We run sign and gift workshops and rent the same machines to schools. We own the fleet, and our own fitters repair it. We want an enclosed CO2 laser cutter and engraver on wheels.

1. Volume is 300 machines a year. The price aim is 3,500 euros each, without chiller, compressor and extractor, which we already have.
2. It must cut and engrave a field of 500 x 300 mm with 50 W of laser power. The beam must travel over the work at up to 600 mm/s.
3. It must take objects up to 200 mm tall and 20 kg in mass, and set their height under power.
4. Trained staff must be able to feed sheets longer than the machine through it from front to back, up to 450 mm wide.
5. Ready for use, with handles and wheels, it may take 1,400 mm of width and 850 mm of depth. It must roll through a clear doorway of 850 mm, stay put when parked, and weigh no more than 120 kg.
6. It must connect to what our sites have:
   - 220 V, 50 Hz, by a cord with an IEC 60320 C13 connector
   - a 150 mm exhaust duct
   - chiller hoses of 6 mm bore, and the chiller's alarm contact
   - an air hose of 6 mm outside diameter
   - jobs on USB sticks
7. With its covers shut it must be a class 1 laser product to IEC 60825-1. Opening any cover onto the beam or the work must stop the beam. Item 4 is the only exception, and it must need a key. Releasing the emergency stop must not restart anything.
8. Our fitters must be able to change the laser source and all wear parts on site with hand tools, using parts that several suppliers stock. Users must be able to take out the lens for daily cleaning without tools.

The designer's answer:

## What the brief asks of the machine

Three cases size it:

- **Engraving:** the head reverses at 600 mm/s at the edge of the field.
- **Lifting:** 20 kg of work plus about 5 kg of table is 25 x 9.81 = 245 N. All the work may stand over one corner.
- **Moving house:** the machine passes an 850 mm doorway lengthwise, so its depth is the tight dimension.

## Main choices

| Question | Taken | Alternative | Why it loses |
|---|---|---|---|
| What moves? | Mirrors over still work | Work under a fixed head | Needs 1,000 x 600 mm of clear space; 20 kg at 20 m/s² takes 400 N |
| Laser source | Sealed glass tube, 50 x 1,000 mm | Short radio-frequency metal tube | It would use up most of the 3,500 euros |
| Housing the tube | 920 mm cabinet with a 282 mm box on its side | Cabinet 1,202 mm wide throughout | About 8.5 kg more skin, against 3.3 kg for the box |
| Lifting the table | Four screws on one belt | Scissors with one screw | Only 99 mm is free under the lowered frame; 500 mm arms would need 245 / tan 11.5° = 1,200 N |

## Light path and head

The tube lies across the back. One mirror sends the beam forward, a second on the gantry sends it right, and a third on the head sends it down through a lens of 50.8 mm focal length. The path from tube to head mirror varies from about 0.4 to 1.2 m, so the spot will differ between near and far corners.

The lens sits in the nozzle. A knurled M30 x 1 union nut holds the nozzle, so it drops off by hand without turning, with lens and air elbow. The barrel slides up 15 mm for focus.

## Driving the gantry and the head

Both axes use 12 mm profile rails, 9 mm HTD 3M belts and 20-tooth pulleys, which give 60 mm a turn. The steppers run open loop from home switches; servos would cost more and a lost step only spoils a job.

- **X:** 0.24 N m / 9.55 mm = 25 N on an estimated 0.7 kg of head, belt, chain and rotor gives 36 m/s². Reaching 600 mm/s takes 0.6² / (2 x 36) = 5 mm, which is all that lies beyond each side of the field. Friction is not in this sum, so the X travel must grow or the head get lighter.
- **Y:** 0.4 N m x 2 / 9.55 mm = 84 N on about 3.5 kg gives 24 m/s², so run-up takes at least 7.5 mm. Only 5 mm is there. Engraving lines therefore run along X. The Y travel must grow by at least 2.5 mm at each end; the exact run-up, with the motor's rotor counted in, has to be worked out.

The gantry is a 40 x 40 x 3 aluminium tube on rails 704 mm apart. Under a 6 N head it sags 6 x 704³ / (48 x 69,000 x 102,000) = 0.006 mm. An 8 mm cross shaft drives a belt at each end, so the gantry cannot skew freely. Two clamp couplings let a fitter square it. At 84 N the shaft's twist lets the left end lag by about 0.08 mm.

## A table that stays where it is left

Four Tr12 x 2 screws turn in 608 bearings. A 1.2 N m stepper drives them 2:1. At 0.6 N m running and 27% efficiency it lifts 0.6 x 2 x 0.27 x 2π / 0.002 = about 1,000 N against 245 N. The shallow thread holds the table without a brake.

The 3 mm lugs reach 31 mm from frame to screw. With all 20 kg over one corner, 208 N x 31 / 66 mm³ = 98 MPa, under the 140 MPa at which this steel may yield.

Bed travel is 230 mm. With the barrel down, the focus lies 218 mm above the lowered bed.

## Letting long sheets through

The front flap folds down and a screwed cover at the rear comes off. The narrowest place is about 520 mm, at the front opening, between the left ledge and the leads of the flap's fans. The sheet rests on the flap's hinges at 786 mm, and the focus can be set from 786 to 801 mm, so the top of a sheet up to 15 mm thick comes into focus. The cross shaft's couplings reach down to only 833 mm, well above them.

## Guards, wiring and hoses

Nine reed switches and the tube door's sensor lie in one chain. It covers lid, flap, rear cover, both hatches, both front doors and tube door. Without its screwed rear cover the machine lies open onto the work, so that cover has two switches. They sit in the tube bay's floor, counterbored there to the 1.5 mm that they grip, and their magnets sit in the cover's top flange. A relay opens the laser supply's protection loop; a second relay does so for water flow and chiller alarm. The key's third position bridges the switches of flap and rear cover alone. Key, stop and reset buttons feed a contactor that holds itself in, so releasing the stop starts nothing.

A steel partition keeps smoke from the electrics. The air hose and the leads to gantry and head run in two energy chains. Water enters at the tube's anode and leaves through the flow switch. Two 120 mm fans feed the 150 mm spigot.

## Pieces and processes at 300 a year

Press tools would not pay back at this volume, so cut and bent sheet carries most of the machine.

| Pieces | Material | Process | What it asks of the shape |
|---|---|---|---|
| Stand, table frame, Y rail supports | Mild steel S235 tube | Saw, drill; frames welded | Straight cuts, driver holes opposite screws |
| Skins, deck, doors, partition, brackets | Steel DC01, 1 to 3 mm | Laser, bend; most welded | Inside radius of one thickness, reliefs at corners |
| Flap | Steel DC01, 1.5 mm | Turret punch, bend | Twenty equal louvres from one tool |
| Gantry beam | Aluminium 6061-T6 tube | Saw, drill, tap | All features are holes |
| Plates, clamps, mirror mounts | Aluminium 6061-T6 | Mill | Flat bar, two sides |
| Housings, sleeve, lens tube, nozzle | Aluminium 6061-T6 | Turn | Round, with few cross holes |
| Shafts | Steel C45 | Cross shaft sawn from ground bar; stubs sawn from bright bar, faced, milled and ground | 8 mm throughout |
| Tube saddles and clamps, rail stops | Acetal | Laser or turn | Insulates the tube, cushions the slides |
| Window | Acrylic, 4 mm | Laser, bend hot | One bend; absorbs CO2 laser light |

Rails, belts, bearings, screws, motors, tube, optics, supplies, switches and castors are bought in common sizes.

## Assembly and repair

1. Weld and coat the frames, then bolt the cabinet to the stand and hang its doors.
2. Stand in the lead screws, partition and lift drive, and lower the table onto its nuts.
3. Build gantry and head on the deck at a bench, and lower it onto three pins.
4. Lower the upper housing onto two of those pins, slide in the tube, and add tube box, lid, flap, tube door and hatches.

To change the tube, a fitter unplugs the machine, opens the tube door at the rear, removes the box's four screws, earths the anode, frees hoses, leads and two clamps, and draws the tube out to the right. That needs about 1 m of free floor beside the machine. An insulated earthing probe, which clips to the earth stud in the tube bay, comes with the machine.

## Check against the brief

| Need | Verdict |
|---|---|
| 1. Price | Not costed; this must be done before release. Glass tube, steppers and untooled sheet serve it |
| 2. Field and power | Met: 510 x 310 mm of travel; 50 W tube |
| 2. 600 mm/s | X has no margin: to be reworked with friction, then tested. Missed on Y in the last few millimetres at each end |
| 3. Height and load | Met: 218 mm; 20 kg even over one corner |
| 4. Long sheets | Met: about 520 mm clear |
| 5. Size and doorway | Met: 1,246 x 756 mm with castors turned outward |
| 5. Parking | Met: all four castors have brakes |
| 5. Mass | To be tested; estimated at about 115 kg |
| 6. Connections | Met: C14 inlet, 150 mm spigot, hose barbs, two-pole alarm socket, 6 mm push-in air fitting, USB sockets |
| 7. Class 1 and interlocks | Missed with the 5 mW pointer. To be tested, cover by cover, once that is replaced and the safety circuit is drawn anew |
| 7. Stop does not restart | Met by the self-holding contactor |
| 8. Repairs | Hand tools: met for the tube, which screws and clamps hold; not shown for the lift belt. Stocked parts: missed for the nozzle and for the lead screws with their turned ends. Will the buyer keep these as spares made to drawing? If not, head and lift must be redrawn for stocked ones. Supply of the honeycomb bed and the 2,040 mm lift belt, and time for a tube change: to be tested |
| 8. Lens without tools | Met: the union nut turns by hand |

Weak spots; I accept only the last, which the brief allows:

- One relay serves all guards, so a welded contact would go unnoticed. The safety assessment must judge this. A bought two-channel safety relay with two monitored contacts must take its place. A switch that sticks would go unnoticed too, so every cover but the lid and the rear cover needs a second one.
- The side doors over the live electrics rely on a keyed latch, and the tube box on four screws; neither has a switch. Mains-rated switches at both must drop the contactor. The terminals that stay live even then are finger-proof, and the mains inlet's tabs are sleeved. The tube's anode can still hold a charge, so fitters must earth it before they touch it.
- The red pointer gives 5 mW, and its reflections can leave through the clear window. Class 1 allows 0.39 mW of steady red light, so a weaker pointer must be fitted.
- The lift belt is endless, so changing it means lifting off the upper housing, the deck and the table. Fitters must try this with hand tools; if it fails, the belt's path must be redrawn.
- With the flap open for long sheets the machine is not class 1, and staff need eye protection.

## Next steps

The model that follows does not have these changes yet. Its release waits for all four:

1. Safety circuit: draw it anew, with a weaker pointer, wire it and try it out cover by cover.
2. X and Y axes: settle both run-ups, check the room at the flap's locks and the tube bay, and redraw the rails.
3. Spares: get the buyer's answer.
4. Price, mass and lift belt: cost the parts, weigh a machine and change a belt.

design.py (build123d, millimetres) builds the pieces and their assembly, and ends with product, the parts list, where each made piece names the folder of its shop programs. Its other words: bodies: what moves as one, the first standing still; joins: how the copies of a body hold; joints: a tree, each at 0 in the pose drawn; stops: copies that meet at the end of a range; loops: pins that close a linkage; couples: gears, screws, belts and cables; followers: pushed along until they touch; cables: drawn only; order: each copy with the way it comes from, and how far; show: about six seconds of the product at work; slings: cloth or cord fast to two bodies; carries: the load of its use; yearly: how many are made in a year; spec: the ratings, loads, sizes and flows of such a product; drives: what moves each axis; tools: tool points with their payload. Part 1 of 5:

FILE: design.py
"""Enclosed CO2 laser cutter, 500 x 300 mm and 50 W, with a powered table, on a wheeled stand.

x runs to the right from the middle of the cabinet, y back from its front face, z up from the floor.
The skins of the cabinet are drawn where they stand; all other pieces lie about their own origins.
"""

import math
from collections import defaultdict
from contextlib import contextmanager

from build123d import *


# Stock; every bend in steel has an inside radius of one thickness
THIN, SHEET, PLATE, BRACKET, ALU = 1, 1.5, 2, 3, 6
TUBE_W, TUBE_H, TUBE_WALL = 60, 40, 2
CLEAR = {3: 3.4, 4: 4.5, 5: 5.5, 8: 9}  # ISO 273 medium
CLINCH_HOLE, RIVET_HOLE, RIVET_L = {3: 4.2, 4: 5.4, 5: 6.4}, {4: 6, 5: 7}, 10
SETTING_HOLE = 5.5  # for an M4 screw that takes up the errors of a weldment
SEAT_TIGHT, SHAFT_PLAY = 0.01, 0.02  # bearing seats are M7; shafts slide in, and are f7
PRESS_TIGHT = 0.05  # of spring pins and clinched pins in their holes
FLAT_R = 3.5  # from the axis of a shaft of 8 to the flat for a set screw
SINK_D, SINK_DEEP, IDLER_SLOT = 6, 3.2, 12  # counterbores for ISO 4762 M3; slots that tension a belt
PANEL_HOLE = 22.3  # IEC 60947-5-1

# Cabinet
HALF_W, DEPTH, LOW_DEPTH = 460, 685, 640
BASE_Z, STEP_Z, WAIST_Z, BROW_Z, TOP_Z = 420, 686, 780, 1010, 1055
SLOPE_Y = 170  # where the slope meets the top
XC, BAY_HALF = -12, 280  # middle and half width of the work bay
LID_Y = 440  # rear edge of the lid opening
FLOOR_Z, DECK_Z = BASE_Z + SHEET, WAIST_Z - PLATE
STEP_TOP = STEP_Z + DEPTH - LOW_DEPTH
PARTITION_X, PARTITION_FLANGE, PARTITION_FEET, PARTITION_REAR = 325, 22, (80, 320, 520), (470, 660)
DECK_FLANGE, WAIST_FLANGE = 40, 25
CROSS_Y, CROSS_TUBE, CROSS_HALF = (19, 440), 25, HALF_W - DECK_FLANGE - 2  # tubes under the deck that tie the Y rails into a frame
DECK_SCREWS = [(side * 428, y) for side in (-1, 1) for y in (*CROSS_Y, 620)]
WAIST_SCREWS = [(side * 445, y) for side in (-1, 1) for y in (50, 240, 430)]
PILOT_X, PILOT_Y, PILOT_D, PILOT_L, PILOT_PLAY, PILOT_SLOT = 445, 335, 5, 12, 0.3, 9  # pins that locate deck and hood
WELL_W, WELL_Y, WELL_D = 554, 205, 346  # the table's opening in the deck
PARTITION_TOP, PARTITION_TAB = DECK_Z - 0.5, 40
PARTITION_PILOT = (PARTITION_X - 11, WELL_Y)  # a third pin holds the partition's top edge to the deck, midway between the table's lugs
DECK_PORTS, DECK_PORT, PORT_R = [(400, 322), (400, 488)], (34, 44), 8  # cable ways
DECK_LIP, BAY_LIP = 4, 12  # rims that keep leaking water out of the cable ways
VENT_AT, VENT, VENT_COUNT, VENT_PITCH = (371, 465), (40, 4), 26, 10  # the door fan blows in, and its air leaves here

# Stand
STAND_X, STAND_FRONT, STAND_L, CASTOR_H = 428, 3.5, 633, 100
FOOT_TOP, LEG_H = CASTOR_H + TUBE_H, BASE_Z - CASTOR_H - 2 * TUBE_H
LEG_Y, LEG_LEAN, REAR_LEG_Y = 104, 26.5, 558  # middles of the legs on the foot
APRON_H, APRON_RECESS, INFILL_RECESS = 260, 3, 5
CASTOR_Y, STAND_BOLT_Y = (35, 605), (60, 610)
CASTOR_D, CASTOR_TRAIL = 75, 22
CASTOR_PAD = (54, 40, 10)  # inside the foot

# Doors, hatches and flap
GAP, DOOR_DEEP, REBATE = 1.5, 18.5, 20
DOOR_Z, DOOR_H = 599, 268
SIDE_DOOR_Y, SIDE_DOOR_HALF = 317, 271
PIVOT_IN, PIVOT_DEEP = 12, 10  # from the opening's edge and from the skin
DOOR_SWING = 2 * math.degrees(math.atan(PIVOT_IN / PIVOT_DEEP))
LATCH_IN, LATCH_DROP, LOCK_HOLE, CAM_DEEP = 41, 20, 19.3, 21.7
POST_W, MAGNET_Z = 42, 70
DOOR_LIP, DOOR_LIP_H, DOOR_LIP_PLAY = 12, 200, 0.3  # the latched leaf traps the other by this lip
FAN_Y, FAN_Z, FAN_PITCH = 161, 549, 105
HATCH_Y0, HATCH_Y1, HATCH_Z0, HATCH_Z1, HATCH_BROW, HATCH_KNEE = 95, 400, 808, 1021, 996, 191
HATCH_LATCH = (241, 984)
PIVOT_SILL = 40  # a hatch swings on upright pivots at its rear edge
FLAP_Z0, FLAP_Z1, FLAP_HINGE_X, FLAP_LOCK_X, FLAP_LOCK_Z = 782, 917, 154, 238, 881
LOUVRE_L, LOUVRE_W, LOUVRE_H, LOUVRE_PITCH, LOUVRE_ROW, LOUVRE_Z = 40, 9, 3.5, 81, 15, 845
BLOWER_PITCH, BLOWER_DEEP = 32, 6.5
HINGE_L, HINGE_LEAF, HINGE_RISE, HINGE_HOLES = 50, 19, 6, (30, 26)
SIDE_ROW_Y, SIDE_BUTTON_Z, SIDE_SOCKET_Z, PLUG_AT = 24, (734, 687), (649, 610), (30, 437)

# Guard switches: a reed switch in the frame, and its magnet in the edge of the guard
REED_D, REED_L, REED_FLANGE, REED_DEEP, LID_SWITCH_DOWN = 8, 15, (11, 0.4), 11.5, 80
REED_PLAY, WING_W, WING_T, WING_ROOT, WING_BARB = 0.2, 2.4, 0.7, 12, 0.4  # two wings spring out behind the sheet
DOOR_SWITCH_IN, FLAP_SWITCH_Z, HATCH_SWITCH_Z = 30, 900, 965  # each front leaf has its own switch, this far from the middle

# Lid
LID_OPEN, LID_HALF, LID_LOW, LID_FRAME, LID_HINGE_X = 77, BAY_HALF - 2, FLAP_Z1 + 3, 38, 171
LID_BACK, LID_RAIL_W, LEDGE_W = LID_Y - 2, 50, 15
WINDOW_HALF, WINDOW_BACK, WINDOW_DOWN, WINDOW_LAP, WINDOW_T = 212, 352, 115, 23, 4
WINDOW_SCREW_IN, WINDOW_SIDE_Y, WINDOW_SIDE_DOWN = 12, (296, 190), 50
STRUT_X, STRUT_RISE, STRUT_STROKE, STRUT_DROP = BAY_HALF - 24, 9, 90, 20
STRUT_FRAME_Y, STRUT_LID_Y = 400, 232
LID_HANDLE, LID_HANDLE_Z, TUBE_DOOR_HANDLE_Z = 128, 985, 975

# Console; places on the slope are x and the distance down from its top
SLOPE = math.degrees(math.atan((TOP_Z - BROW_Z) / SLOPE_Y))
KEYPAD_AT, KEYPAD, KEYPAD_HOLES = (365, 108), (164, 120), (152, 108)
METER_AT, METER, METER_HOLES = (335, 30), (56, 22), (48, 0)
STOP_AT, RESET_AT, KEY_AT, KNOB_AT = (324, 190), (328, 250), (414, 190), (408, 252)
TOWER_AT, TOWER_HOLES = (412, 650), (36, 36)

# Tube bay and tube box
BAY_Y, BAY_Z = 460, 885
BAY_FLOOR = BAY_Z + PLATE
TUBE_DOOR_Y, TUBE_DOOR_HALF, TUBE_DOOR_HINGE_X = 600, 370, 230
BOX_Y, BOX_D, BOX_Z, BOX_H, BOX_L, BOX_CAP, BOX_FLANGE = 570, 210, 926, 188, 282, 20, 15
BOX_HOLES, BOX_PORT = (196, 204), (170, 110)
LINER_SCREWS = [(-105, 29), (-105, -68), (105, 29), (105, -68), (-67, 67), (67, 67)]
LINER_X = 607
# The rear wall is open from the deck to the tube door, for long work and to reach the Y drive
PASS_Z, PASS_HOLES, PASS_RETURN = 830, (2 * TUBE_DOOR_HALF + 18, 60), 19
PASS_SWITCH_X, PASS_SWITCH_IN = 270, 13  # from the middle, and from the cover's outer face
WATER_PORTS = [(395, 920), (430, 920)]
LIGHT_L, LIGHT_Z, LIGHT_HOLES, LIGHT_CLIPS = 560, 1005, (540, 0), 380
EXHAUST_Z, EXHAUST_D, FAN_BOX = 560, 150, (290, 170, 50)
INLET_AT, AIR_AT, ALARM_AT, EARTH_AT = (392, 455), (435, 445), (432, 520), (362, 460)

# Beam path
BEAM_Z, BEAM_X, TUBE_Y = 945, -392, BOX_Y
TUBE_D, TUBE_L, TUBE_START, TUBE_MOUNT_X = 50, 1000, -325, (-80, 330)
SADDLE_W, SADDLE_T, SADDLE_DROP, SADDLE_BORE, SADDLE_SCREWS, LINER_SQUEEZE = 80, 12, 48, 54, 68, 1
HOLDER, HOLDER_T, HOLDER_LIP, HOLDER_GAP, MIRROR_D, MIRROR_T, APERTURE = 42, 8, 1.5, 3, 25, 3, 22
RING_D, RING_H, RING_BORE = 27, 4, 20
ADJUSTERS, PULLERS = [(16, 16), (16, -16), (-16, -16)], [(16, 8), (-8, -16)]
MIRROR_BASE, BASE_SLOTS, BASE_SLOT, POST_SCREWS = 50, (31, 31), (14, 5), 24
POST_BACK = HOLDER_T - HOLDER_LIP + HOLDER_GAP + HOLDER_T / 2  # from a mirror's face to the middle of its post

# Belts: HTD 3M, 9 wide
BELT_PITCH, BELT_W, BELT_BACK, BELT_LAND, BELT_TOOTH = 3, 9, 0.8, 0.4, 1.2
BELT_T = BELT_BACK + BELT_LAND + BELT_TOOTH
SMALL_TEETH, LARGE_TEETH, PULLEY_MID, PULLEY_L, IDLER_L = 20, 40, 14, 20.5, 15
SMALL_R, LARGE_R = (teeth * BELT_PITCH / math.tau for teeth in (SMALL_TEETH, LARGE_TEETH))

# Rails: MGN12H
RAIL_PITCH, RAIL_RISE, BLOCK_L, BLOCK_HOLES = 25, 13, 45, 20
STOP_D, STOP_H, STOP_SEAT = 14, 11, 7
X_TRAVEL, Y_TRAVEL, Z_TRAVEL, FOCUS_TRAVEL = 510, 310, 230, 15
HEAD_X, HEAD_Y, TABLE_DROP = -3, 257, 20

# Y axis
Y_RAIL_X, Y_MID, SUPPORT_Y0, SUPPORT_L, SUPPORT_SCREWS = 352, 250, 8, 462, (CROSS_Y[0], 250, CROSS_Y[1])
SUPPORT_TOP, SUPPORT_WALL = WAIST_Z + TUBE_W, 3
END_PLATE_Z = SUPPORT_TOP + RAIL_RISE
Y_SHAFT_Y, Y_SHAFT_Z, Y_IDLER_Y = 500, END_PLATE_Z - SMALL_R - BELT_BACK, 30
Y_BELT_IN = TUBE_H / 2 + ALU + IDLER_L / 2  # from a rail to its belt
Y_IDLER_SLOTS, Y_SENSOR_Y = [(-8, -25), (12, -25)], 443
CLAMP_L, CLAMP_W, CLAMP_T, CLAMP_HOLES, Y_CLAMP_Y = 18, 26, 6, 18, 33
CLAMP_GAP, CLAMP_FLOOR, CLAMP_NOTCH, CLAMP_TEETH = BELT_T - 0.7, BELT_T - 0.25, 1.6, 7  # ribs stand between the belt's teeth, whose tips are squeezed
BEARING_BLOCK_X, BEARING_BLOCK, BEARING_BLOCK_HOLES, BLOCK_SEAT, BLOCK_SHOULDER = 330, (18, 44, 78), 28, (22 - SEAT_TIGHT, 14), 17
COUPLING_X, STUB_D, STUB_L, STUB_FLATS, STUB_SPACER, STUB_CHAMFER = 271, 8 - SHAFT_PLAY, 99, (36, 82), 9, 0.5
STUB_COLLAR = (8, 18, 9)  # shuts the left stub's bearings in, as the large pulley does the right one's
Y_MOTOR_X, Y_MOTOR_Y, Y_MOTOR_SLOTS = 345, Y_SHAFT_Y + 89.5, [(38, -26), (38, 26)]  # the screws stand clear of the belt
NEMA17_HOLES, NEMA23_HOLES = 31, 47.14

# X axis
HEAD_AHEAD = 45  # from the rail to the beam of light
GANTRY_Y, GANTRY_HALF, GANTRY_SIDE, GANTRY_WALL = HEAD_Y + HEAD_AHEAD, 392, 40, 3
GANTRY_Z = END_PLATE_Z + ALU
GANTRY_TOP = GANTRY_Z + GANTRY_SIDE
GANTRY_SCREWS = 22  # each side of a Y rail
HEAD_PLATE_Z = GANTRY_TOP + RAIL_RISE
HEAD_TOP = HEAD_PLATE_Z + ALU
X_PULLEY_X, X_SPACER = 335, 20
X_BELT_Z = GANTRY_TOP + ALU + X_SPACER + IDLER_L / 2
X_IDLER_SLOTS, X_MOTOR_Z, X_MOTOR_FOOT = [(-24, -11), (-24, 11)], 951, [(46, -11), (46, 11)]
X_SENSOR_X, SENSOR_HOLES, SENSOR_GAP = -283, 11, 1  # each home switch is half covered 5 before the stop
ANCHOR_L, ANCHOR_T, ANCHOR_H, ANCHOR_SCREWS, X_CLAMP_X = 44, 8, 28, 36, 10
CHAIN_W, CHAIN_H, CHAIN_WALL, CHAIN_R, CHAIN_HOLES, X_CHAIN_Y, Y_CHAIN_X = 24, 15, 1.5, 29, 12, 36, 410
CHAIN_SPACER, X_CHAIN_LOOP, Y_CHAIN_LOOP, X_CHAIN_END, Y_CHAIN_END = 22, 170, 100, 22, 5
TRAY_Z, TRAY_HALF, TRAY_SCREWS = HEAD_TOP + CHAIN_SPACER - 2 * CHAIN_R, 330, (-300, -100, 100, 300)

# Head
HEAD_W, HEAD_LEFT, HEAD_BACK, BEAM_BORE, SLEEVE_SCREWS = 44, 33, 95, 12, 27
SLEEVE_D, SLEEVE_L, SLEEVE_FLANGE, LENS_TUBE_D, LENS_TUBE_L, THUMB_UP = 32, 40, 4, 24, 56, 7
NOZZLE_Z, NOZZLE_D, NOZZLE_L, LENS_UP, LENS_D, LENS_T, AIR_UP = 799, 30, 44, 38, 20, 2, 28  # the lowest focus is level with the flap's hinges
LENS_SEAT, LENS_BORE, NOZZLE_THREAD, NOZZLE_CONE, NOZZLE_BORE, NOZZLE_LAND, THROAT_ANGLE = 20.2, 16, 8, 22, 4, 1.5, 60
UNION_D, UNION_L, UNION_THREAD, UNION_LIP, TUBE_FLANGE, TUBE_STEP = 35, 11, 7, 2, (28.5, 3), (26, 3)  # the nut that holds the nozzle
PROBE_CLAMP_T, PROBE_D, PROBE_AT, PROBE_OUT, PROBE_STROKE = 8, 12, (23, 9), 12, 3.5
POINTER_TILT, POINTER_L, POINTER_BACK, POINTER_HOLDER, CLAMP_HALF, CLAMP_ARM, ELBOW_TURN = 28, 35, 10, (16, 24, 10), 18, 5, -30
KEYWAY_W, KEYWAY_DEEP = 4.2, 1.5  # for the thumb screw
FOCUS_Z, PROBE_Z = NOZZLE_Z + LENS_UP - 50.8, NOZZLE_Z - 4  # the probe meets the work before the nozzle does
LENS_TUBE_Z = NOZZLE_Z + LENS_UP + LENS_T + 1.2  # its end squeezes the O-ring
PROBE_CLAMP_Z = NOZZLE_Z + NOZZLE_L + TUBE_FLANGE[1] + TUBE_STEP[1]
POINTER_X = -(PROBE_CLAMP_Z + PROBE_CLAMP_T / 2 - FOCUS_Z) * math.tan(math.radians(POINTER_TILT))  # its axis runs through the focus

# Table and lift
TABLE_W, TABLE_D, TABLE_TUBE, TABLE_BARS, HONEYCOMB_H, CELL = 548, 340, 25, 4, 22, 19
BED_PIN_X, BED_PIN_D, BED_PIN_L, BED_PIN_HOLE = 267, 5, 40, 7  # two pins leave the honeycomb 1 of play
LIFT_X, LIFT_Y, LIFT_LEAD, LUG_L, LUG_W = 305, 130, 2, 28, 44
LIFT_POSTS = [(XC + i * LIFT_X, WELL_Y + j * LIFT_Y) for i, j in ((-1, -1), (1, -1), (1, 1), (-1, 1))]
FLOOR_RAIL_L, FLOOR_RAIL_H, DRIVER_HOLE = LOW_DEPTH - 2 * SHEET, 20, 9
HOUSING_D, HOUSING_H, HOUSING_FLANGE, HOUSING_HOLES, NUT_HOLES, NUT_L = 52, 15, 6, 41, 30, 25
HOUSING_SCREWS = [hole for post in LIFT_POSTS for hole in ((post[0], post[1] + end * HOUSING_HOLES / 2) for end in (-1, 1))]
BED_TOP = PROBE_Z + 3  # at the collars: past the probe's switch and the top limit switch, and 1 under the nozzle
LUG_TOP = BED_TOP - HONEYCOMB_H - TABLE_TUBE
SCREW_FOOT, SCREW_FLOAT, SHIM_T = FLOOR_Z + FLOOR_RAIL_H + HOUSING_H, 3, 2  # top of the lower bearings; room under the upper ones
LIMIT_BODY, LIMIT_HOLES, LIMIT_PIVOT, LIMIT_LEVER, LIMIT_SWING = (27.8, 15.9, 10.3), (22.2, 10.3), (-11.5, 8.2), 26, 6.8  # microswitch V3
LIMIT_AT = (LIFT_POSTS[2][1], LUG_TOP + 9.7)  # a lug trips it 1 before the collars
LIFT_BELT_Z = SCREW_FOOT + SHIM_T + PULLEY_MID
LIFT_MOTOR_Y, LIFT_MOTOR_Z, LIFT_IDLERS, LIFT_SLOT = 481, LIFT_BELT_Z + 18.5, [(-21, -77), (21, -77)], 16
LIFT_FEET = [(x, y) for x in (-62, 62) for y in (-20, 20)]

# Electrics on the partition: middle as y and z, pitch of the screws
DUCT_Z, DUCT, DUCT_Y0, DUCT_L, DUCT_SLOT, DUCT_PORT_Y = 600, 40, 20, 460, 20, 420
UNITS = {
    "Laser supply": ([(561, DUCT_Z)], (110, 221)),
    "Controller": ([(100, 695)], (150, 90)),
    "Stepper driver": ([(200, 700), (240, 700), (280, 700)], (0, 126)),
    "Motor supply": ([(360, 500)], (225, 80)),
    "Contactor": ([(200, 515)], (54, 0)),
    "Terminal strip": ([(120, 545)], (76, 0)),
    "Air valve": ([(42, 510)], (36, 0)),
    "Cable duct": ([(DUCT_Y0 + DUCT_L / 2, DUCT_Z)], (440, 0)),
}
BOARD_AT, BOARD, BOARD_HOLES, BOARD_POST, BOARD_T, BOARD_SPACER = (400, 690), (170, 70), (162, 62), (0, -14), 2, 8

LEFT, RIGHT, FRONT, BACK, DOWN, UP = (-1, 0, 0), (1, 0, 0), (0, -1, 0), (0, 1, 0), (0, 0, -1), (0, 0, 1)
ON = (Align.CENTER, Align.CENTER, Align.MIN)
UNDER = (Align.CENTER, Align.CENTER, Align.MAX)

# Outer faces: their z points into the cabinet
FRONT_FACE = Plane((XC, 0, DOOR_Z), x_dir=LEFT, z_dir=BACK)
SIDE_FACE = Plane((HALF_W, SIDE_DOOR_Y, DOOR_Z), x_dir=FRONT, z_dir=LEFT)
FLAP_FACE = Plane((XC, 0, 0), x_dir=LEFT, z_dir=BACK)
# The console's slope, from its upper edge: its z points outward
SLOPE_FACE = Plane((0, SLOPE_Y, TOP_Z), x_dir=RIGHT, z_dir=Vector(UP).rotate(Axis.X, SLOPE))


# ---------------------------------------------------------------- features that many pieces share

def at(point, z=UP, x=None):
    return Location(Plane(origin=point, x_dir=x, z_dir=z))


def grid(pitch, about=(0, 0)):
    """The corners of a hole pattern; a pitch of 0 gives a pair."""
    return sorted({(about[0] + i * pitch[0] / 2, about[1] + j * pitch[1] / 2) for i in (-1, 1) for j in (-1, 1)})


def row(count, pitch, about=0):
    return [about + (k - (count - 1) / 2) * pitch for k in range(count)]


def drill(points, d, way=DOWN, depth=5):
    """Holes that start at the points and run that way."""
    with Locations(*[at(point, way) for point in points]):
        Cylinder(d / 2, depth, align=ON, mode=Mode.SUBTRACT)


def block(low, high, mode=Mode.ADD):
    with Locations((Vector(low) + Vector(high)) / 2):
        Box(*(abs(b - a) for a, b in zip(low, high)), mode=mode)


def anticlockwise(corners):
    area = sum(a[0] * b[1] - a[1] * b[0] for a, b in zip(corners, corners[1:] + corners[:1]))
    return corners if area > 0 else corners[::-1]


def inset(points, depth, closed=False):
    """The line through the points, moved to its left."""
    points = [Vector(*point) for point in points]
    lefts = [(b - a).normalized().rotate(Axis.Z, 90) for a, b in zip(points, points[1:] + points[:closed])]
    pairs = zip(lefts[-1:] + lefts, lefts) if closed else zip(lefts[:1] + lefts, lefts + lefts[-1:])
    return [tuple(point + (a + b) * (depth / (1 + a.dot(b))))[:2] for point, (a, b) in zip(points, pairs)]


def outline(corners, radii=()):
    """A polygon; radii pairs some of its corners with their rounding."""
    with BuildSketch() as shape:
        Polygon(*anticlockwise(list(corners)), align=None)
        for corner, radius in radii:
            fillet(shape.vertices().sort_by_distance((*corner, 0))[0], radius)
    return shape.sketch


def section(points, t=SHEET, radius=None):
    """A folded sheet seen edge on; the metal lies to the left of the line."""
    other, radius, radii = inset(points, t), radius or t, []
    for a, b, c, twin in zip(points, points[1:], points[2:], other[1:]):
        convex = (b[0] - a[0]) * (c[1] - b[1]) > (b[1] - a[1]) * (c[0] - b[0])
        radii += [(b, radius + t * convex), (twin, radius + t * (not convex))]
    return outline([*points, *other[::-1]], radii)


def slab(plane, sketch, length):
    with BuildPart() as solid:
        with BuildSketch(plane):
            add(sketch)
        extrude(amount=length)
    return solid.part


def folded(points, x0, x1, t=SHEET, radius=None):
    """A sheet folded along a line in y and z, from x0 to x1."""
    return slab(Plane.YZ.offset(x0), section(points, t, radius), x1 - x0)


def flange(a, b, depth, t=SHEET, root=5):
    """A flange that rises from the edge a to b of a sheet on z = 0, which lies to the left of that edge."""
    edge = Vector(*b) - Vector(*a)
    plane = Plane(origin=(*a, 0), x_dir=edge.rotate(Axis.Z, 90), z_dir=edge)
    return slab(plane, section([(0, depth), (0, 0), (root, 0)], t), edge.length)


def pan(corners, depth, t=SHEET, relief=0):
    """A sheet on z = 0 with all its edges turned up."""
    floor = inset(anticlockwise(corners), 2 * t, closed=True)
    with BuildPart() as tray:
        extrude(outline(floor), amount=t)
        for a, b in zip(floor, floor[1:] + floor[:1]):
            short = (Vector(*b) - Vector(*a)).normalized() * relief
            add(flange(*inset([Vector(*a) + short, Vector(*b) - short], -2 * t), depth, t, root=2 * t + 0.5))
    return tray.part


def rectangle(width, height, about=(0, 0)):
    return [(about[0] + i * width / 2, about[1] + j * height / 2) for i, j in ((-1, -1), (1, -1), (1, 1), (-1, 1))]


def sill(face, a, b, depth=DOOR_DEEP):
    """Turns the edge a to b of an opening inward, with a relief at each end; the sheet lies to the left."""
    step = (Vector(*b) - Vector(*a)).normalized() * SHEET
    add(slab(face, outline([a, b, *inset([a, b], 3 * SHEET)[::-1]]), SHEET), mode=Mode.SUBTRACT)
    add(face * flange(tuple(Vector(*a) + step)[:2], tuple(Vector(*b) - step)[:2], depth))


def box_tube(plane, width, height, wall, length):
    with BuildPart() as tube:
        with BuildSketch(plane):
            RectangleRounded(width, height, 1.5 * wall)
            RectangleRounded(width - 2 * wall, height - 2 * wall, wall / 2, mode=Mode.SUBTRACT)
        extrude(amount=length / 2, both=True)
    return tube.part


def turned(*profile):
    """A solid of revolution about z, from radii and heights."""
    with BuildPart() as solid:
        with BuildSketch(Plane.XZ):
            add(outline(profile))
        revolve(axis=Axis.Z)
    return solid.part


def ring(bore, d, height, z=0):
    return turned((bore / 2, z), (d / 2, z), (d / 2, z + height), (bore / 2, z + height))


def brow(back, low):
    """The line of the top from y = back, down the slope and the front to z = low."""
    return [(back, TOP_Z), (SLOPE_Y, TOP_Z), (0, BROW_Z), (0, low)]


def cheek(back, low, deep):
    """A strip that lies on edge under the brow."""
    outer = inset(brow(back, low), SHEET)
    return outline([*outer, *inset(brow(back, low), deep)[::-1]], [(corner, SHEET) for corner in outer[1:3]])


def on_slope(x, down):
    return SLOPE_FACE.from_local_coords((x, -down, 0))


def side_face(side):
    """The left (-1) or right (1) skin, from the middle of its hatch's sill."""
    return Plane((side * HALF_W, (HATCH_Y0 + HATCH_Y1) / 2, HATCH_Z0), x_dir=(0, -side, 0), z_dir=(-side, 0, 0))


def on_side(side, y, z):
    return tuple(side_face(side).to_local_coords(Vector(side * HALF_W, y, z)))[:2]


def hatch_outline(side):
    corners = [(HATCH_Y0, HATCH_Z0), (HATCH_Y1, HATCH_Z0), (HATCH_Y1, HATCH_Z1), (HATCH_KNEE, HATCH_Z1), (HATCH_Y0, HATCH_BROW)]
    return anticlockwise([on_side(side, *corner) for corner in corners])


def hatch_pivots(side):
    """A hatch's two pivots on the sills, each with the way into the opening."""
    return [(Vector(side * (HALF_W - PIVOT_DEEP), HATCH_Y1 - PIVOT_IN, z), Vector(way)) for z, way in ((HATCH_Z0, UP), (HATCH_Z1, DOWN))]


def pilot_hole(side, z, t):
    """Round on the left, and a slot on the right that takes up the cabinet's width."""
    with BuildSketch() as hole:
        with Locations((side * PILOT_X, PILOT_Y)):
            SlotOverall(PILOT_SLOT, PILOT_D + PILOT_PLAY) if side > 0 else Circle((PILOT_D + PILOT_PLAY) / 2)
    return slab(Plane.XY.offset(z), hole.sketch, t)


def hinge_screws(middle, offset, side):
    """x and the place across, for the screws of one leaf of a pair of hinges."""
    return [(x, side * HINGE_HOLES[1] / 2) for hinge in row(2, 2 * offset, middle) for x in row(2, HINGE_HOLES[0], hinge)]


def window_screws():
    """Points on the shut lid's skin, each with its outward way."""
    half, top, slope = WINDOW_HALF + WINDOW_SCREW_IN, Vector(UP), SLOPE_FACE.z_dir
    across, sides = row(4, 2 * half / 3, XC), row(2, 2 * half, XC)
    return ([(Vector(x, WINDOW_BACK + WINDOW_SCREW_IN, TOP_Z), top) for x in across] + [(Vector(x, y, TOP_Z), top) for x in sides for y in WINDOW_SIDE_Y]
            + [(on_slope(x, WINDOW_SIDE_DOWN), slope) for x in sides] + [(on_slope(x, WINDOW_DOWN + WINDOW_SCREW_IN), slope) for x in across])


def rail_holes(travel, about=0):
    return row((travel + BLOCK_L) // RAIL_PITCH, RAIL_PITCH, about)


def rail_stops(travel, about=0):
    return row(2, travel + BLOCK_L + STOP_D, about)


def chain_screws(end, way):
    """Where the two screws of a chain's end link lie; the chain leaves that end by way."""
    return row(2, CHAIN_HOLES, end + way * CHAIN_HOLES)


def mirror_place(y, normal):
    """A side mirror's face, and the middle of the post behind it."""
    face = Vector(BEAM_X, y, BEAM_Z)
    return face, face - Vector(normal).normalized() * POST_BACK


def base_screws(post, normal):
    return [(post.X + k * normal[0] * BASE_SLOTS[0] / 2, post.Y + k * normal[1] * BASE_SLOTS[1] / 2) for k in (-1, 1)]


MIRROR_1, MIRROR_2 = (TUBE_Y, (1, -1, 0)), (HEAD_Y, (1, 1, 0))
FLAP_HINGE_Z, LID_HINGE_Y = (WAIST_Z + FLAP_Z0) / 2, (LID_Y + LID_BACK) / 2
FAN_BOX_FANS = [(x, EXHAUST_Z) for x in row(2, FAN_BOX[0] / 2 - 5, XC)]
TUBE_FOOT_SCREWS, SADDLE_BOLTS = [(-18, -28), (-18, 28)], [(y, 9 - SADDLE_DROP) for y in (-20, 20)]
FLOW_SWITCH_AT, DOOR_SENSOR_AT, BAY_PORT, WALL_PORT = (180, 645), (-330, DEPTH - 4), (400, 493), (400, 1028)
Z_SENSOR_AT = (LIFT_POSTS[1][1], LUG_TOP - BRACKET - Z_TRAVEL - SENSOR_GAP)
BAY_PORT_SIZE, WALL_PORT_D = (44, 50), 40
BOARD_TERMINALS, BOARD_SCREWS = row(8, DUCT_SLOT), [*grid(BOARD_HOLES), BOARD_POST]  # the fifth post stands behind the middle terminals
BOARD_NUTS = [(BOARD_AT[0] + y, BOARD_AT[1] + z) for y, z in BOARD_SCREWS]
SENSOR_DROP, SENSOR_L = 22, 30  # from a home switch's face to its screws and to its lead
TRAY_CHAIN_SCREWS, DECK_CHAIN_SCREWS = chain_screws(0, -1), [(XC + Y_CHAIN_X, y) for y in chain_screws(Y_MID, -1)]
Y_MOTOR_SCREWS = [(XC + Y_MOTOR_X + x, Y_MOTOR_Y + y) for x, y in Y_MOTOR_SLOTS]
BAY_SCREWS = ([(x + dx, TUBE_Y + dy) for x in TUBE_MOUNT_X for dx, dy in TUBE_FOOT_SCREWS]
              + base_screws(mirror_place(*MIRROR_1)[1], MIRROR_1[1]) + grid((0, 36), FLOW_SWITCH_AT))
DOOR_SENSOR_SCREWS = grid((SENSOR_HOLES, 0), (DOOR_SENSOR_AT[0], DOOR_SENSOR_AT[1] - SENSOR_DROP))
Z_SENSOR_SCREWS = grid((SENSOR_HOLES, 0), (Z_SENSOR_AT[0], Z_SENSOR_AT[1] - SENSOR_DROP))
LIMIT_SCREWS = [(LIMIT_AT[0] + k * LIMIT_HOLES[0] / 2, LIMIT_AT[1] + k * LIMIT_HOLES[1] / 2) for k in (-1, 1)]
BED_PINS = [(k * BED_PIN_X, k * (TABLE_D - TABLE_TUBE) / 2) for k in (-1, 1)]
LID_SWITCH_AT = on_slope(0, LID_SWITCH_DOWN) - SLOPE_FACE.z_dir * REED_DEEP
UNIT_SCREWS = [hole for middles, pitch in UNITS.values() for middle in middles for hole in grid(pitch, middle)]
BLOWER_SCREWS = [(x + k * BLOWER_PITCH / 2, k * BLOWER_PITCH / 2) for x in row(3, LOUVRE_PITCH) for k in (-1, 1)]
GANTRY_NUTS = [(x - X_PULLEY_X, y) for x, y in X_IDLER_SLOTS] + [(x + X_PULLEY_X, y) for x, y in X_MOTOR_FOOT]


# ---------------------------------------------------------------- stand

def make_stand_beam():
    with BuildPart() as beam:
        add(box_tube(Plane.XZ, TUBE_W, TUBE_H, TUBE_WALL, STAND_L))
        bolts = [y - STAND_FRONT - STAND_L / 2 for y in STAND_BOLT_Y]
        drill([(0, y, TUBE_H / 2) for y in bolts], CLEAR[8])
        drill([(0, y, -TUBE_H / 2) for y in bolts], 15, UP)  # lets the screws and the driver through
    return beam.part


def make_stand_foot():
    with BuildPart() as foot:
        add(box_tube(Plane.XZ, TUBE_W, TUBE_H, TUBE_WALL, STAND_L))
        drill([(0, y - STAND_FRONT - STAND_L / 2, -TUBE_H / 2) for y in CASTOR_Y], 10.5, UP)
    return foot.part


def make_castor_pad():  # spreads a castor's load to the walls of the foot
    with BuildPart() as pad:
        Box(*CASTOR_PAD, align=ON)
        drill([(0, 0, 0)], 10, UP, CASTOR_PAD[2])
    return pad.part


def make_front_leg():
    with BuildPart() as leg:
        add(box_tube(Plane.XY, TUBE_W, TUBE_H, TUBE_WALL, 2 * LEG_H))
        for end, keep in ((-1, Keep.TOP), (1, Keep.BOTTOM)):
            split(bisect_by=Plane((0, 0, end * LEG_H / 2 / math.cos(math.radians(LEG_LEAN))), z_dir=Vector(UP).rotate(Axis.X, LEG_LEAN)), keep=keep)
    return leg.part


def make_rear_leg():
    return box_tube(Plane.XY, TUBE_W, TUBE_H, TUBE_WALL, LEG_H)


def make_tube_cap():
    with BuildPart() as cap:
        with BuildSketch():
            RectangleRounded(TUBE_W, TUBE_H, 1.5 * TUBE_WALL)
        extrude(amount=SHEET)
    return cap.part


def make_stand_infill():
    front = LEG_Y + TUBE_H / 2 / math.cos(math.radians(LEG_LEAN)) - REAR_LEG_Y + TUBE_H / 2
    with BuildPart() as infill:
        extrude(outline([(front, 0), (0, 0), (0, LEG_H), (front + LEG_H * math.tan(math.radians(LEG_LEAN)), LEG_H)]), amount=THIN)
    return infill.part


def make_stand_apron():
    half = STAND_X - TUBE_W / 2
    return folded([(REBATE, APRON_H), (0, APRON_H), (0, 0), (REBATE, 0)], -half, half, THIN)


# ---------------------------------------------------------------- lower cabinet

def door_opening(face, half):
    """The opening for a pair of doors, with the sills that carry their pivots."""
    add(slab(face, outline(rectangle(2 * half, DOOR_H)), SHEET), mode=Mode.SUBTRACT)
    for end in (-1, 1):
        sill(face, (-end * half, end * DOOR_H / 2), (end * half, end * DOOR_H / 2))
        drill([face.from_local_coords((x, end * DOOR_H / 2, PIVOT_DEEP)) for x in row(2, 2 * (half - PIVOT_IN))], CLINCH_HOLE[4], (0, 0, end), SHEET)


def make_front_panel():
    with BuildPart() as panel:
        block((-HALF_W, 0, BASE_Z), (HALF_W, SHEET, WAIST_Z))
        door_opening(FRONT_FACE, BAY_HALF)
        drill([(x, REED_DEEP, DOOR_Z - DOOR_H / 2) for x in row(2, 2 * DOOR_SWITCH_IN, XC)], REED_D)
        drill([(x, 0, FLAP_HINGE_Z + z) for x, z in hinge_screws(XC, FLAP_HINGE_X, -1)], CLEAR[4], BACK)
    return panel.part


PARTITION_SCREW_X = PARTITION_X + 13
REAR_LINE = [(LOW_DEPTH, BASE_Z), (LOW_DEPTH, STEP_Z), (DEPTH, STEP_TOP), (DEPTH, DECK_Z)]


def make_rear_panel():
    with BuildPart() as panel:
        add(folded(REAR_LINE, -HALF_W, HALF_W))
        for (x, z), d in (((XC, EXHAUST_Z), EXHAUST_D - 2 * SHEET), (AIR_AT, 12.3), (ALARM_AT, 12.3)):
            drill([(x, LOW_DEPTH, z)], d, FRONT)
        with Locations((INLET_AT[0], LOW_DEPTH, INLET_AT[1])):
            Box(27.5, 10, 31.5, mode=Mode.SUBTRACT)  # IEC 60320 C14 with fuse
        drill([(x, LOW_DEPTH, z) for x, z in grid((36, 0), INLET_AT)], CLEAR[3], FRONT)
        drill([(PARTITION_SCREW_X, LOW_DEPTH, z) for z in PARTITION_REAR], CLEAR[4], FRONT)
    return panel.part


def cabinet_side(side):
    rear, top = inset(REAR_LINE, SHEET), DECK_Z - 3 * SHEET
    with BuildPart() as panel:
        add(slab(Plane.YZ.offset(side * (HALF_W - SHEET / 2) - SHEET / 2),
                 outline([(SHEET, BASE_Z), *rear[:3], (rear[3][0], top), (SHEET, top)], [(rear[1], 2 * SHEET), (rear[2], SHEET)]), SHEET))
        add(side_face(side) * flange(*[on_side(side, y, DECK_Z) for y in (SHEET, DEPTH - SHEET)[::side]], DECK_FLANGE))
        drill([(x, y, DECK_Z) for x, y in DECK_SCREWS + WAIST_SCREWS if x * side > 0], CLINCH_HOLE[5], DOWN, SHEET)
        drill([(side * PILOT_X, PILOT_Y, DECK_Z)], PILOT_D, DOWN, SHEET)
    return panel.part


def make_left_panel():
    return cabinet_side(-1)


def make_right_panel():
    with BuildPart() as panel:
        add(cabinet_side(1))
        door_opening(SIDE_FACE, SIDE_DOOR_HALF)
        drill([(HALF_W, SIDE_ROW_Y, z) for z in SIDE_BUTTON_Z], PANEL_HOLE, LEFT)
        drill([(HALF_W, SIDE_ROW_Y, z) for z in SIDE_SOCKET_Z] + [(HALF_W, *PLUG_AT)], 16.3, LEFT)
    return panel.part


def make_cabinet_floor():
    with BuildPart() as floor:
        block((SHEET - HALF_W, SHEET, BASE_Z), (HALF_W - SHEET, LOW_DEPTH - SHEET, FLOOR_Z))
        drill([(x, y, FLOOR_Z) for x in (-STAND_X, STAND_X) for y in STAND_BOLT_Y], CLEAR[8])
        drill([(XC + x, LIFT_MOTOR_Y + y, FLOOR_Z) for x, y in LIFT_FEET], CLINCH_HOLE[4])
        drill([(PARTITION_SCREW_X, y, FLOOR_Z) for y in PARTITION_FEET], CLEAR[4])
        drill([(*hole, FLOOR_Z) for hole in HOUSING_SCREWS], DRIVER_HOLE)
        with BuildSketch(Plane.XY.offset(BASE_Z)):
            with Locations(*[(VENT_AT[0], y) for y in row(VENT_COUNT, VENT_PITCH, VENT_AT[1])]):
                SlotOverall(*VENT)
        extrude(amount=SHEET, mode=Mode.SUBTRACT)
    return floor.part


def make_floor_rail():
    with BuildPart() as rail:
        add(box_tube(Plane.XZ, 2 * FLOOR_RAIL_H, FLOOR_RAIL_H, TUBE_WALL, FLOOR_RAIL_L))
        holes = sorted({y - LOW_DEPTH / 2 for _, y in HOUSING_SCREWS})
        drill([(0, y, FLOOR_RAIL_H / 2) for y in holes], SETTING_HOLE)
        drill([(0, y, -FLOOR_RAIL_H / 2) for y in holes], DRIVER_HOLE, UP)
    return rail.part


def make_partition():
    face, rear, bend = Plane.YZ.offset(PARTITION_X), LOW_DEPTH - SHEET, 2 * PLATE
    knee, top = inset(REAR_LINE, SHEET + 0.5)[1:3], PARTITION_TOP  # it follows the rear wall's step, and keeps the smoke from the electrics
    lift_side, tab = Plane.YZ.offset(PARTITION_X + PLATE).reverse(), row(2, PARTITION_TAB, PARTITION_PILOT[1])
    with BuildPart() as wall:
        add(slab(face, outline([(PLATE, FLOOR_Z + bend), (rear - bend, FLOOR_Z + bend), (rear - bend, knee[0][1]), *knee, (knee[1][0], top), (PLATE, top)]), PLATE))
        with Locations(*[(PARTITION_X, y, DECK_Z) for y in CROSS_Y]):
            Box(10, CROSS_TUBE + 2, CROSS_TUBE, align=UNDER, mode=Mode.SUBTRACT)  # the cross tubes lie in these notches
        block((PARTITION_X, 0, DECK_Z - CROSS_TUBE), (PARTITION_X + PLATE, CROSS_Y[0], DECK_Z), Mode.SUBTRACT)
        add(face * flange((PLATE, FLOOR_Z), (rear - bend, FLOOR_Z), PARTITION_FLANGE, PLATE))
        add(face * flange((rear, FLOOR_Z + bend), (rear, STEP_Z - bend), PARTITION_FLANGE, PLATE))
        block((PARTITION_X, tab[0] - PLATE, top - 3 * PLATE), (PARTITION_X + PLATE, tab[1] + PLATE, top), Mode.SUBTRACT)  # reliefs beside the tab
        add(lift_side * flange((tab[0], -top), (tab[1], -top), PARTITION_FLANGE, PLATE, root=3 * PLATE))
        drill([(*PARTITION_PILOT, top)], PILOT_D, DOWN, PLATE)
        with Locations((PARTITION_X, Y_SHAFT_Y, DECK_Z)):
            Box(10, BEARING_BLOCK[1], 14, mode=Mode.SUBTRACT)  # clears the screws of a bearing block
        drill([(PARTITION_SCREW_X, y, FLOOR_Z) for y in PARTITION_FEET], CLINCH_HOLE[4], UP)
        drill([(PARTITION_SCREW_X, rear, z) for z in PARTITION_REAR], CLINCH_HOLE[4], FRONT, PLATE)
        drill([(PARTITION_X, *hole) for hole in UNIT_SCREWS], CLINCH_HOLE[4], RIGHT)
        drill([(PARTITION_X, *hole) for hole in BOARD_NUTS + Z_SENSOR_SCREWS + LIMIT_SCREWS], CLINCH_HOLE[3], RIGHT)
        drill([(PARTITION_X, DUCT_PORT_Y, DUCT_Z)], 32, RIGHT)  # the duct's smaller hole keeps the cables off this edge
    return wall.part


def make_door_post():
    with BuildPart() as post:
        Box(POST_W, DOOR_H + 2 * SHEET, BRACKET, align=ON)
        drill([(x, y, BRACKET) for x in (-12, 12) for y in row(2, 30, MAGNET_Z)], CLEAR[3])
    return post.part


def make_fan_box():
    with BuildPart() as box:
        add(pan(rectangle(*FAN_BOX[:2]), FAN_BOX[2], PLATE))
        for x, _ in FAN_BOX_FANS:
            with BuildSketch():  # slots that no finger passes
                for y in row(11, 10):
                    with Locations((x - XC, y)):
                        SlotOverall(round(2 * math.sqrt(57 ** 2 - y ** 2)), 7)
            extrude(amount=PLATE, mode=Mode.SUBTRACT)
            drill([(*hole, 0) for hole in grid((FAN_PITCH, FAN_PITCH), (x - XC, 0))], CLINCH_HOLE[4], UP)
    return box.part


def make_exhaust_spigot():
    with BuildPart() as spigot:
        add(ring(EXHAUST_D - 2 * SHEET, EXHAUST_D, 50))
    return spigot.part


def make_deck():
    with BuildPart() as deck:
        block((PLATE - HALF_W, SHEET, DECK_Z), (HALF_W - PLATE, DEPTH, WAIST_Z))
        with BuildSketch(Plane.XY.offset(DECK_Z)):
            with Locations((XC, WELL_Y)):
                RectangleRounded(WELL_W, WELL_D, 3)
            with Locations(*DECK_PORTS):
                RectangleRounded(*DECK_PORT, PORT_R)
            with Locations(PARTITION_PILOT):
                SlotOverall(PILOT_SLOT, PILOT_D + PILOT_PLAY, rotation=90)
        extrude(amount=PLATE, mode=Mode.SUBTRACT)
        supports = [(XC + side * Y_RAIL_X, y) for side in (-1, 1) for y in SUPPORT_SCREWS]
        blocks = [(XC + side * (BEARING_BLOCK_X + BEARING_BLOCK[0] / 2), y) for side in (-1, 1) for y in row(2, BEARING_BLOCK_HOLES, Y_SHAFT_Y)]
        drill([(x, y, WAIST_Z) for x, y in DECK_SCREWS + WAIST_SCREWS + supports + blocks], CLEAR[5])
        for holes, d in ((HOUSING_SCREWS, SETTING_HOLE), (Y_MOTOR_SCREWS, CLINCH_HOLE[4]), (DECK_CHAIN_SCREWS, CLINCH_HOLE[3])):
            drill([(*hole, WAIST_Z) for hole in holes], d)
        for side in (-1, 1):
            add(pilot_hole(side, DECK_Z, PLATE), mode=Mode.SUBTRACT)
    return deck.part


def make_cross_tube():
    with BuildPart() as tube:
        add(box_tube(Plane.YZ, CROSS_TUBE, CROSS_TUBE, SHEET, 2 * CROSS_HALF))
        drill([(x, 0, CROSS_TUBE / 2) for x in row(2, 2 * Y_RAIL_X, XC)], CLEAR[5])
        drill([(x, 0, -CROSS_TUBE / 2) for x in row(2, 2 * Y_RAIL_X, XC)], 10, UP)  # lets the screws and the driver through
    return tube.part


# ---------------------------------------------------------------- doors, hatches and flap

def door(half, hinge, latched):
    """One of a pair, about the middle of the opening; hinge is the side of its pivots, -1 or 1."""
    inner, short = hinge * (GAP / 2 + SHEET), SHEET + DOOR_LIP_PLAY if latched else 3 * SHEET  # of the flange where the leaves meet
    with BuildPart() as leaf:
        add(pan(rectangle(half - 1.5 * GAP, DOOR_H - 2 * GAP, (hinge * (half - GAP / 2) / 2, 0)), DOOR_DEEP))
        block((0, -DOOR_H / 2, DOOR_DEEP - short), (inner + hinge * GAP / 2, DOOR_H / 2, DOOR_DEEP), Mode.SUBTRACT)
        if not latched:
            lip = [(inner, DOOR_DEEP / 2), (inner, DOOR_DEEP), (-hinge * DOOR_LIP, DOOR_DEEP)][::hinge]
            add(slab(Plane.XZ.offset(-DOOR_LIP_H / 2), section(lip), DOOR_LIP_H))
        drill([(hinge * (half - PIVOT_IN), DOOR_H / 2, PIVOT_DEEP)], 5.3, FRONT, DOOR_H)
    return leaf.part


def make_left_door():
    with BuildPart() as leaf:
        add(door(BAY_HALF, 1, latched=False))
        drill([(DOOR_SWITCH_IN, -DOOR_H / 2, REED_DEEP)], REED_D, BACK)
    return leaf.part


def make_right_door():
    with BuildPart() as leaf:
        add(door(BAY_HALF, -1, latched=True))
        drill([(-LATCH_IN, -LATCH_DROP, 0)], LOCK_HOLE, UP)
        drill([(-DOOR_SWITCH_IN, -DOOR_H / 2, REED_DEEP)], REED_D, BACK)
    return leaf.part


def make_fan_door():
    fan = (SIDE_DOOR_Y - FAN_Y, FAN_Z - DOOR_Z)
    with BuildPart() as leaf:
        add(door(SIDE_DOOR_HALF, 1, latched=True))
        drill([(LATCH_IN, -LATCH_DROP, 0)], LOCK_HOLE, UP)
        drill([(*fan, 0)], 114, UP)
        drill([(*hole, 0) for hole in grid((FAN_PITCH, FAN_PITCH), fan)], CLEAR[4], UP)
    return leaf.part


def make_side_door():
    return door(SIDE_DOOR_HALF, -1, latched=False)


def hatch(side):
    with BuildPart() as leaf:
        add(pan(inset(hatch_outline(side), GAP, closed=True), DOOR_DEEP, relief=1))
        drill([(*on_side(side, HATCH_Y1 - PIVOT_IN, HATCH_Z0), PIVOT_DEEP)], 5.3, BACK, HATCH_Z1 - HATCH_Z0)
        drill([(*on_side(side, *HATCH_LATCH), 0)], LOCK_HOLE, UP)
        drill([(*on_side(side, HATCH_Y0, HATCH_SWITCH_Z), REED_DEEP)], REED_D, (-side, 0, 0))
    return leaf.part


def make_left_hatch():
    return hatch(-1)


def make_right_hatch():
    return hatch(1)


def make_keeper():  # the locks' cams turn behind it
    with BuildPart() as keeper:
        with BuildSketch():
            RectangleRounded(80, REBATE, 2)
        extrude(amount=BRACKET)
    return keeper.part


def louvre(drop):
    """A hood that opens toward -y and stands out toward -z; drop moves it into the sheet."""
    half, edge = LOUVRE_L / 2, LOUVRE_W / 2
    with BuildPart() as hood:
        with BuildSketch(Plane.YZ):
            Polygon((-edge, drop - LOUVRE_H), (edge, drop), (edge, SHEET + drop), (-edge, SHEET + drop), align=None)
        extrude(amount=half, both=True)
        with BuildSketch(Plane.XZ):
            Polygon((LOUVRE_H - half, drop - LOUVRE_H), (half - LOUVRE_H, drop - LOUVRE_H), (half, drop), (half, SHEET + drop), (-half, SHEET + drop),
                    (-half, drop), align=None)
        extrude(amount=edge, both=True, mode=Mode.INTERSECT)
    return hood.part


LOUVRES = [(x, y) for x in row(5, LOUVRE_PITCH) for y in row(4, LOUVRE_ROW, LOUVRE_Z - FLAP_Z0)]


def make_flap():
    height = FLAP_Z1 - FLAP_Z0
    with BuildPart() as flap:
        add(pan(rectangle(2 * LID_HALF, height, (0, height / 2)), REBATE))
        with Locations(*LOUVRES):
            add(louvre(0))
            add(louvre(SHEET), mode=Mode.SUBTRACT)
        drill([(x, FLAP_LOCK_Z - FLAP_Z0, 0) for x in row(2, 2 * FLAP_LOCK_X)], LOCK_HOLE, UP)
        drill([(x, y + FLAP_HINGE_Z - FLAP_Z0, 0) for x, y in hinge_screws(0, FLAP_HINGE_X, 1)], CLEAR[4], UP)
        drill([(x, height, REBATE / 2 + 1) for x in row(2, 380)], 6, FRONT)
        drill([(-LID_HALF, FLAP_SWITCH_Z - FLAP_Z0, REED_DEEP)], REED_D, RIGHT)
    return flap.part


def make_blower_plate():
    with BuildPart() as plate:
        Box(3 * LOUVRE_PITCH, FLAP_Z1 - FLAP_Z0 - 2 * SHEET, SHEET, align=ON)
        drill([(x, 0, 0) for x in row(3, LOUVRE_PITCH)], 35, UP)
        drill([(*hole, 0) for hole in BLOWER_SCREWS], CLINCH_HOLE[3], UP)
    return plate.part


def make_tube_door():
    half = TUBE_DOOR_HALF - GAP
    with BuildPart() as leaf:
        add(folded([(DEPTH, BAY_Z), (DEPTH, TOP_Z), (TUBE_DOOR_Y + 1, TOP_Z)], -half, half))
        drill([(x, TUBE_DOOR_Y + y, TOP_Z) for x, y in hinge_screws(0, TUBE_DOOR_HINGE_X, 1)], CLEAR[4])
        drill([(0, DEPTH, BAY_FLOOR + LATCH_IN)], LOCK_HOLE, FRONT)
        drill([(x, DEPTH, TUBE_DOOR_HANDLE_Z) for x in row(2, LID_HANDLE)], CLEAR[4], FRONT)
    return leaf.part


def make_pass_cover():
    half, top = TUBE_DOOR_HALF - GAP, BAY_Z - GAP - PASS_Z
    low, high = DECK_Z - PASS_Z, top - 3 * SHEET
    with BuildPart() as cover:
        with BuildSketch():
            with Locations((0, (low + high) / 2)):
                RectangleRounded(PASS_HOLES[0] + 16, high - low, 3)
            with Locations(*grid(PASS_HOLES)):
                Circle(CLEAR[4] / 2, mode=Mode.SUBTRACT)
        extrude(amount=SHEET)
        add(flange((half, top), (-half, top), PASS_RETURN))  # reaches under the tube bay, and shuts the light in
        drill([(x, top, PASS_SWITCH_IN) for x in row(2, 2 * PASS_SWITCH_X)], REED_D, FRONT)
    return cover.part


# ---------------------------------------------------------------- upper housing

HOOD_LOW, HOOD_HALF = WAIST_Z + SHEET, HALF_W - SHEET
HOOD_LINE = [(DEPTH, HOOD_LOW), (DEPTH, TOP_Z), *brow(DEPTH, HOOD_LOW)[1:]]

def make_hood():
    top = Plane((0, 0, TOP_Z), x_dir=LEFT, z_dir=DOWN)
    with BuildPart() as hood:
        add(folded(HOOD_LINE, -HOOD_HALF, HOOD_HALF))
        block((XC - BAY_HALF, 0, WAIST_Z), (XC + BAY_HALF, LID_Y, TOP_Z), Mode.SUBTRACT)
        sill(top, (-XC - BAY_HALF, LID_Y), (-XC + BAY_HALF, LID_Y), REBATE + SHEET)
        block((-TUBE_DOOR_HALF, TUBE_DOOR_Y - 1, WAIST_Z), (TUBE_DOOR_HALF, DEPTH, TOP_Z), Mode.SUBTRACT)
        with Locations(*[(x, DEPTH / 2, HOOD_LOW) for x in (-HOOD_HALF, HOOD_HALF)]):
            Box(4, DEPTH, 4, mode=Mode.SUBTRACT)  # clears the bends of the sides
        hinges = [(x, LID_HINGE_Y + y) for x, y in hinge_screws(XC, LID_HINGE_X, 1)] + [(x, TUBE_DOOR_Y + y) for x, y in hinge_screws(0, TUBE_DOOR_HINGE_X, -1)]
        drill([(x, y, TOP_Z) for x, y in hinges], CLEAR[4])
        drill([(x, y, TOP_Z) for x, y in grid(TOWER_HOLES, TOWER_AT)], CLINCH_HOLE[4])
        drill([(*place, TOP_Z) for place in (STOP_AT, RESET_AT, KEY_AT)], PANEL_HOLE)
        drill([(*place, TOP_Z) for place in (KNOB_AT, TOWER_AT)], 10.3)
        for middle, pitch, window in ((KEYPAD_AT, KEYPAD_HOLES, (138, 94)), (METER_AT, METER_HOLES, (38, 16))):
            drill([on_slope(*hole) for hole in grid(pitch, middle)], CLEAR[3], -SLOPE_FACE.z_dir)
            with Locations(at(on_slope(*middle), SLOPE_FACE.z_dir, RIGHT)):
                Box(*window, 10, mode=Mode.SUBTRACT)
        drill([(x, DEPTH, z) for x, z in grid(PASS_HOLES, (0, PASS_Z))], CLINCH_HOLE[4], FRONT)
        drill([(x, DEPTH, z) for x, z in WATER_PORTS], 12.3, FRONT)
    return hood.part


def hood_side(side):
    face, low = side_face(side), WAIST_Z + 3 * SHEET
    sills = [((HATCH_Y0, HATCH_BROW - 10), (HATCH_Y0, HATCH_Z0)), ((HATCH_Y1 - PIVOT_SILL, HATCH_Z0), (HATCH_Y1, HATCH_Z0)),
             ((HATCH_Y1, HATCH_Z1), (HATCH_LATCH[0] - 42, HATCH_Z1))]
    with BuildPart() as panel:
        add(slab(Plane.YZ.offset(side * (HALF_W - SHEET / 2) - SHEET / 2),
                 outline([(DEPTH, low), *HOOD_LINE[1:4], (0, low)], [(corner, 2 * SHEET) for corner in HOOD_LINE[1:4]]), SHEET))
        add(face * flange(*[on_side(side, y, WAIST_Z) for y in (DEPTH, 0)[::side]], WAIST_FLANGE))
        add(slab(face, outline(hatch_outline(side)), SHEET), mode=Mode.SUBTRACT)
        for ends in sills:
            sill(face, *[on_side(side, *end) for end in ends[::side]])
        for point, inward in hatch_pivots(side):
            drill([point], CLINCH_HOLE[4], -inward, SHEET)
        drill([(side * (HALF_W - REED_DEEP), HATCH_Y0, HATCH_SWITCH_Z)], REED_D, FRONT)
        drill([(x, y, WAIST_Z) for x, y in WAIST_SCREWS if x * side > 0], CLEAR[5], UP, SHEET)
        add(pilot_hole(side, WAIST_Z, SHEET), mode=Mode.SUBTRACT)
    return panel.part


def make_left_side():
    return hood_side(-1)


def make_right_side():
    with BuildPart() as panel:
        add(hood_side(1))
        with BuildSketch(Plane.YZ.offset(HOOD_HALF)):
            with Locations((TUBE_Y, BEAM_Z + 5)):
                RectangleRounded(*BOX_PORT, PORT_R)
            with Locations(*grid(BOX_HOLES, (BOX_Y, BOX_Z))):
                Circle(CLINCH_HOLE[4] / 2)
        extrude(amount=SHEET, mode=Mode.SUBTRACT)
    return panel.part


def make_shoulder_cheek():
    with BuildPart() as strip:
        add(slab(Plane.YZ, cheek(LID_Y, HOOD_LOW, REBATE + SHEET), SHEET))
        drill([LID_SWITCH_AT, (0, REED_DEEP, FLAP_SWITCH_Z)], REED_D, RIGHT)
    return strip.part


def make_ledge():
    return folded(inset(brow(LID_BACK, HOOD_LOW), REBATE), 0, LEDGE_W)


def make_rear_ledge():
    with BuildPart() as strip:
        Box(2 * (BAY_HALF - LEDGE_W), LEDGE_W, SHEET, align=UNDER)
    return strip.part


def make_tube_bay():
    with BuildPart() as bay:
        add(folded([(BAY_Y, TOP_Z - SHEET), (BAY_Y, BAY_Z), (DEPTH - SHEET, BAY_Z), (DEPTH - SHEET, BAY_Z + REBATE)], -HOOD_HALF, HOOD_HALF, PLATE))
        for side in (-1, 1):  # the lip that stops the tube door ends short of the sides
            block((side * 300, DEPTH - SHEET - 3 * PLATE, BAY_Z), (side * HALF_W, DEPTH, BAY_Z + REBATE), Mode.SUBTRACT)
        drill([(BEAM_X, BAY_Y, BEAM_Z), (WALL_PORT[0], BAY_Y, WALL_PORT[1])], WALL_PORT_D, BACK)
        drill([(x, BAY_Y, z) for x, z in grid(LIGHT_HOLES, (XC, LIGHT_Z))], CLINCH_HOLE[4], BACK)
        drill([(*hole, BAY_FLOOR) for hole in BAY_SCREWS], CLINCH_HOLE[4])
        drill([(*hole, BAY_FLOOR) for hole in DOOR_SENSOR_SCREWS], CLINCH_HOLE[3])
        switches = [(x, DEPTH + SHEET - PASS_SWITCH_IN, BAY_FLOOR) for x in row(2, 2 * PASS_SWITCH_X)]
        drill(switches, REED_D)
        drill(switches, REED_D + 2, DOWN, PLATE - SHEET)  # leaves the thickness that the switches' wings grip
        with BuildSketch(Plane.XY.offset(BAY_Z)):
            with Locations(BAY_PORT):
                RectangleRounded(*BAY_PORT_SIZE, PORT_R)
        extrude(amount=PLATE, mode=Mode.SUBTRACT)
    return bay.part


def stud_bracket(half):
    """An angle whose leg narrows toward the strut's ball stud."""
    with BuildPart() as bracket:
        add(folded([(22, STRUT_DROP), (0, STRUT_DROP), (0, -12)], -half, half, BRACKET))
        for side in (-1, 1):
            add(slab(Plane.XZ.offset(-BRACKET), outline([(side * x, z) for x, z in ((12, -12), (half + 1, -12), (half + 1, 5), (24, 5))]), BRACKET), mode=Mode.SUBTRACT)
        drill([(0, 0, 0)], 6, BACK)
    return bracket.part


def make_strut_bracket():  # it reaches back to the wall of the tube bay
    return stud_bracket(BAY_Y - STRUT_FRAME_Y)


def make_lid_bracket():
    return stud_bracket(24)
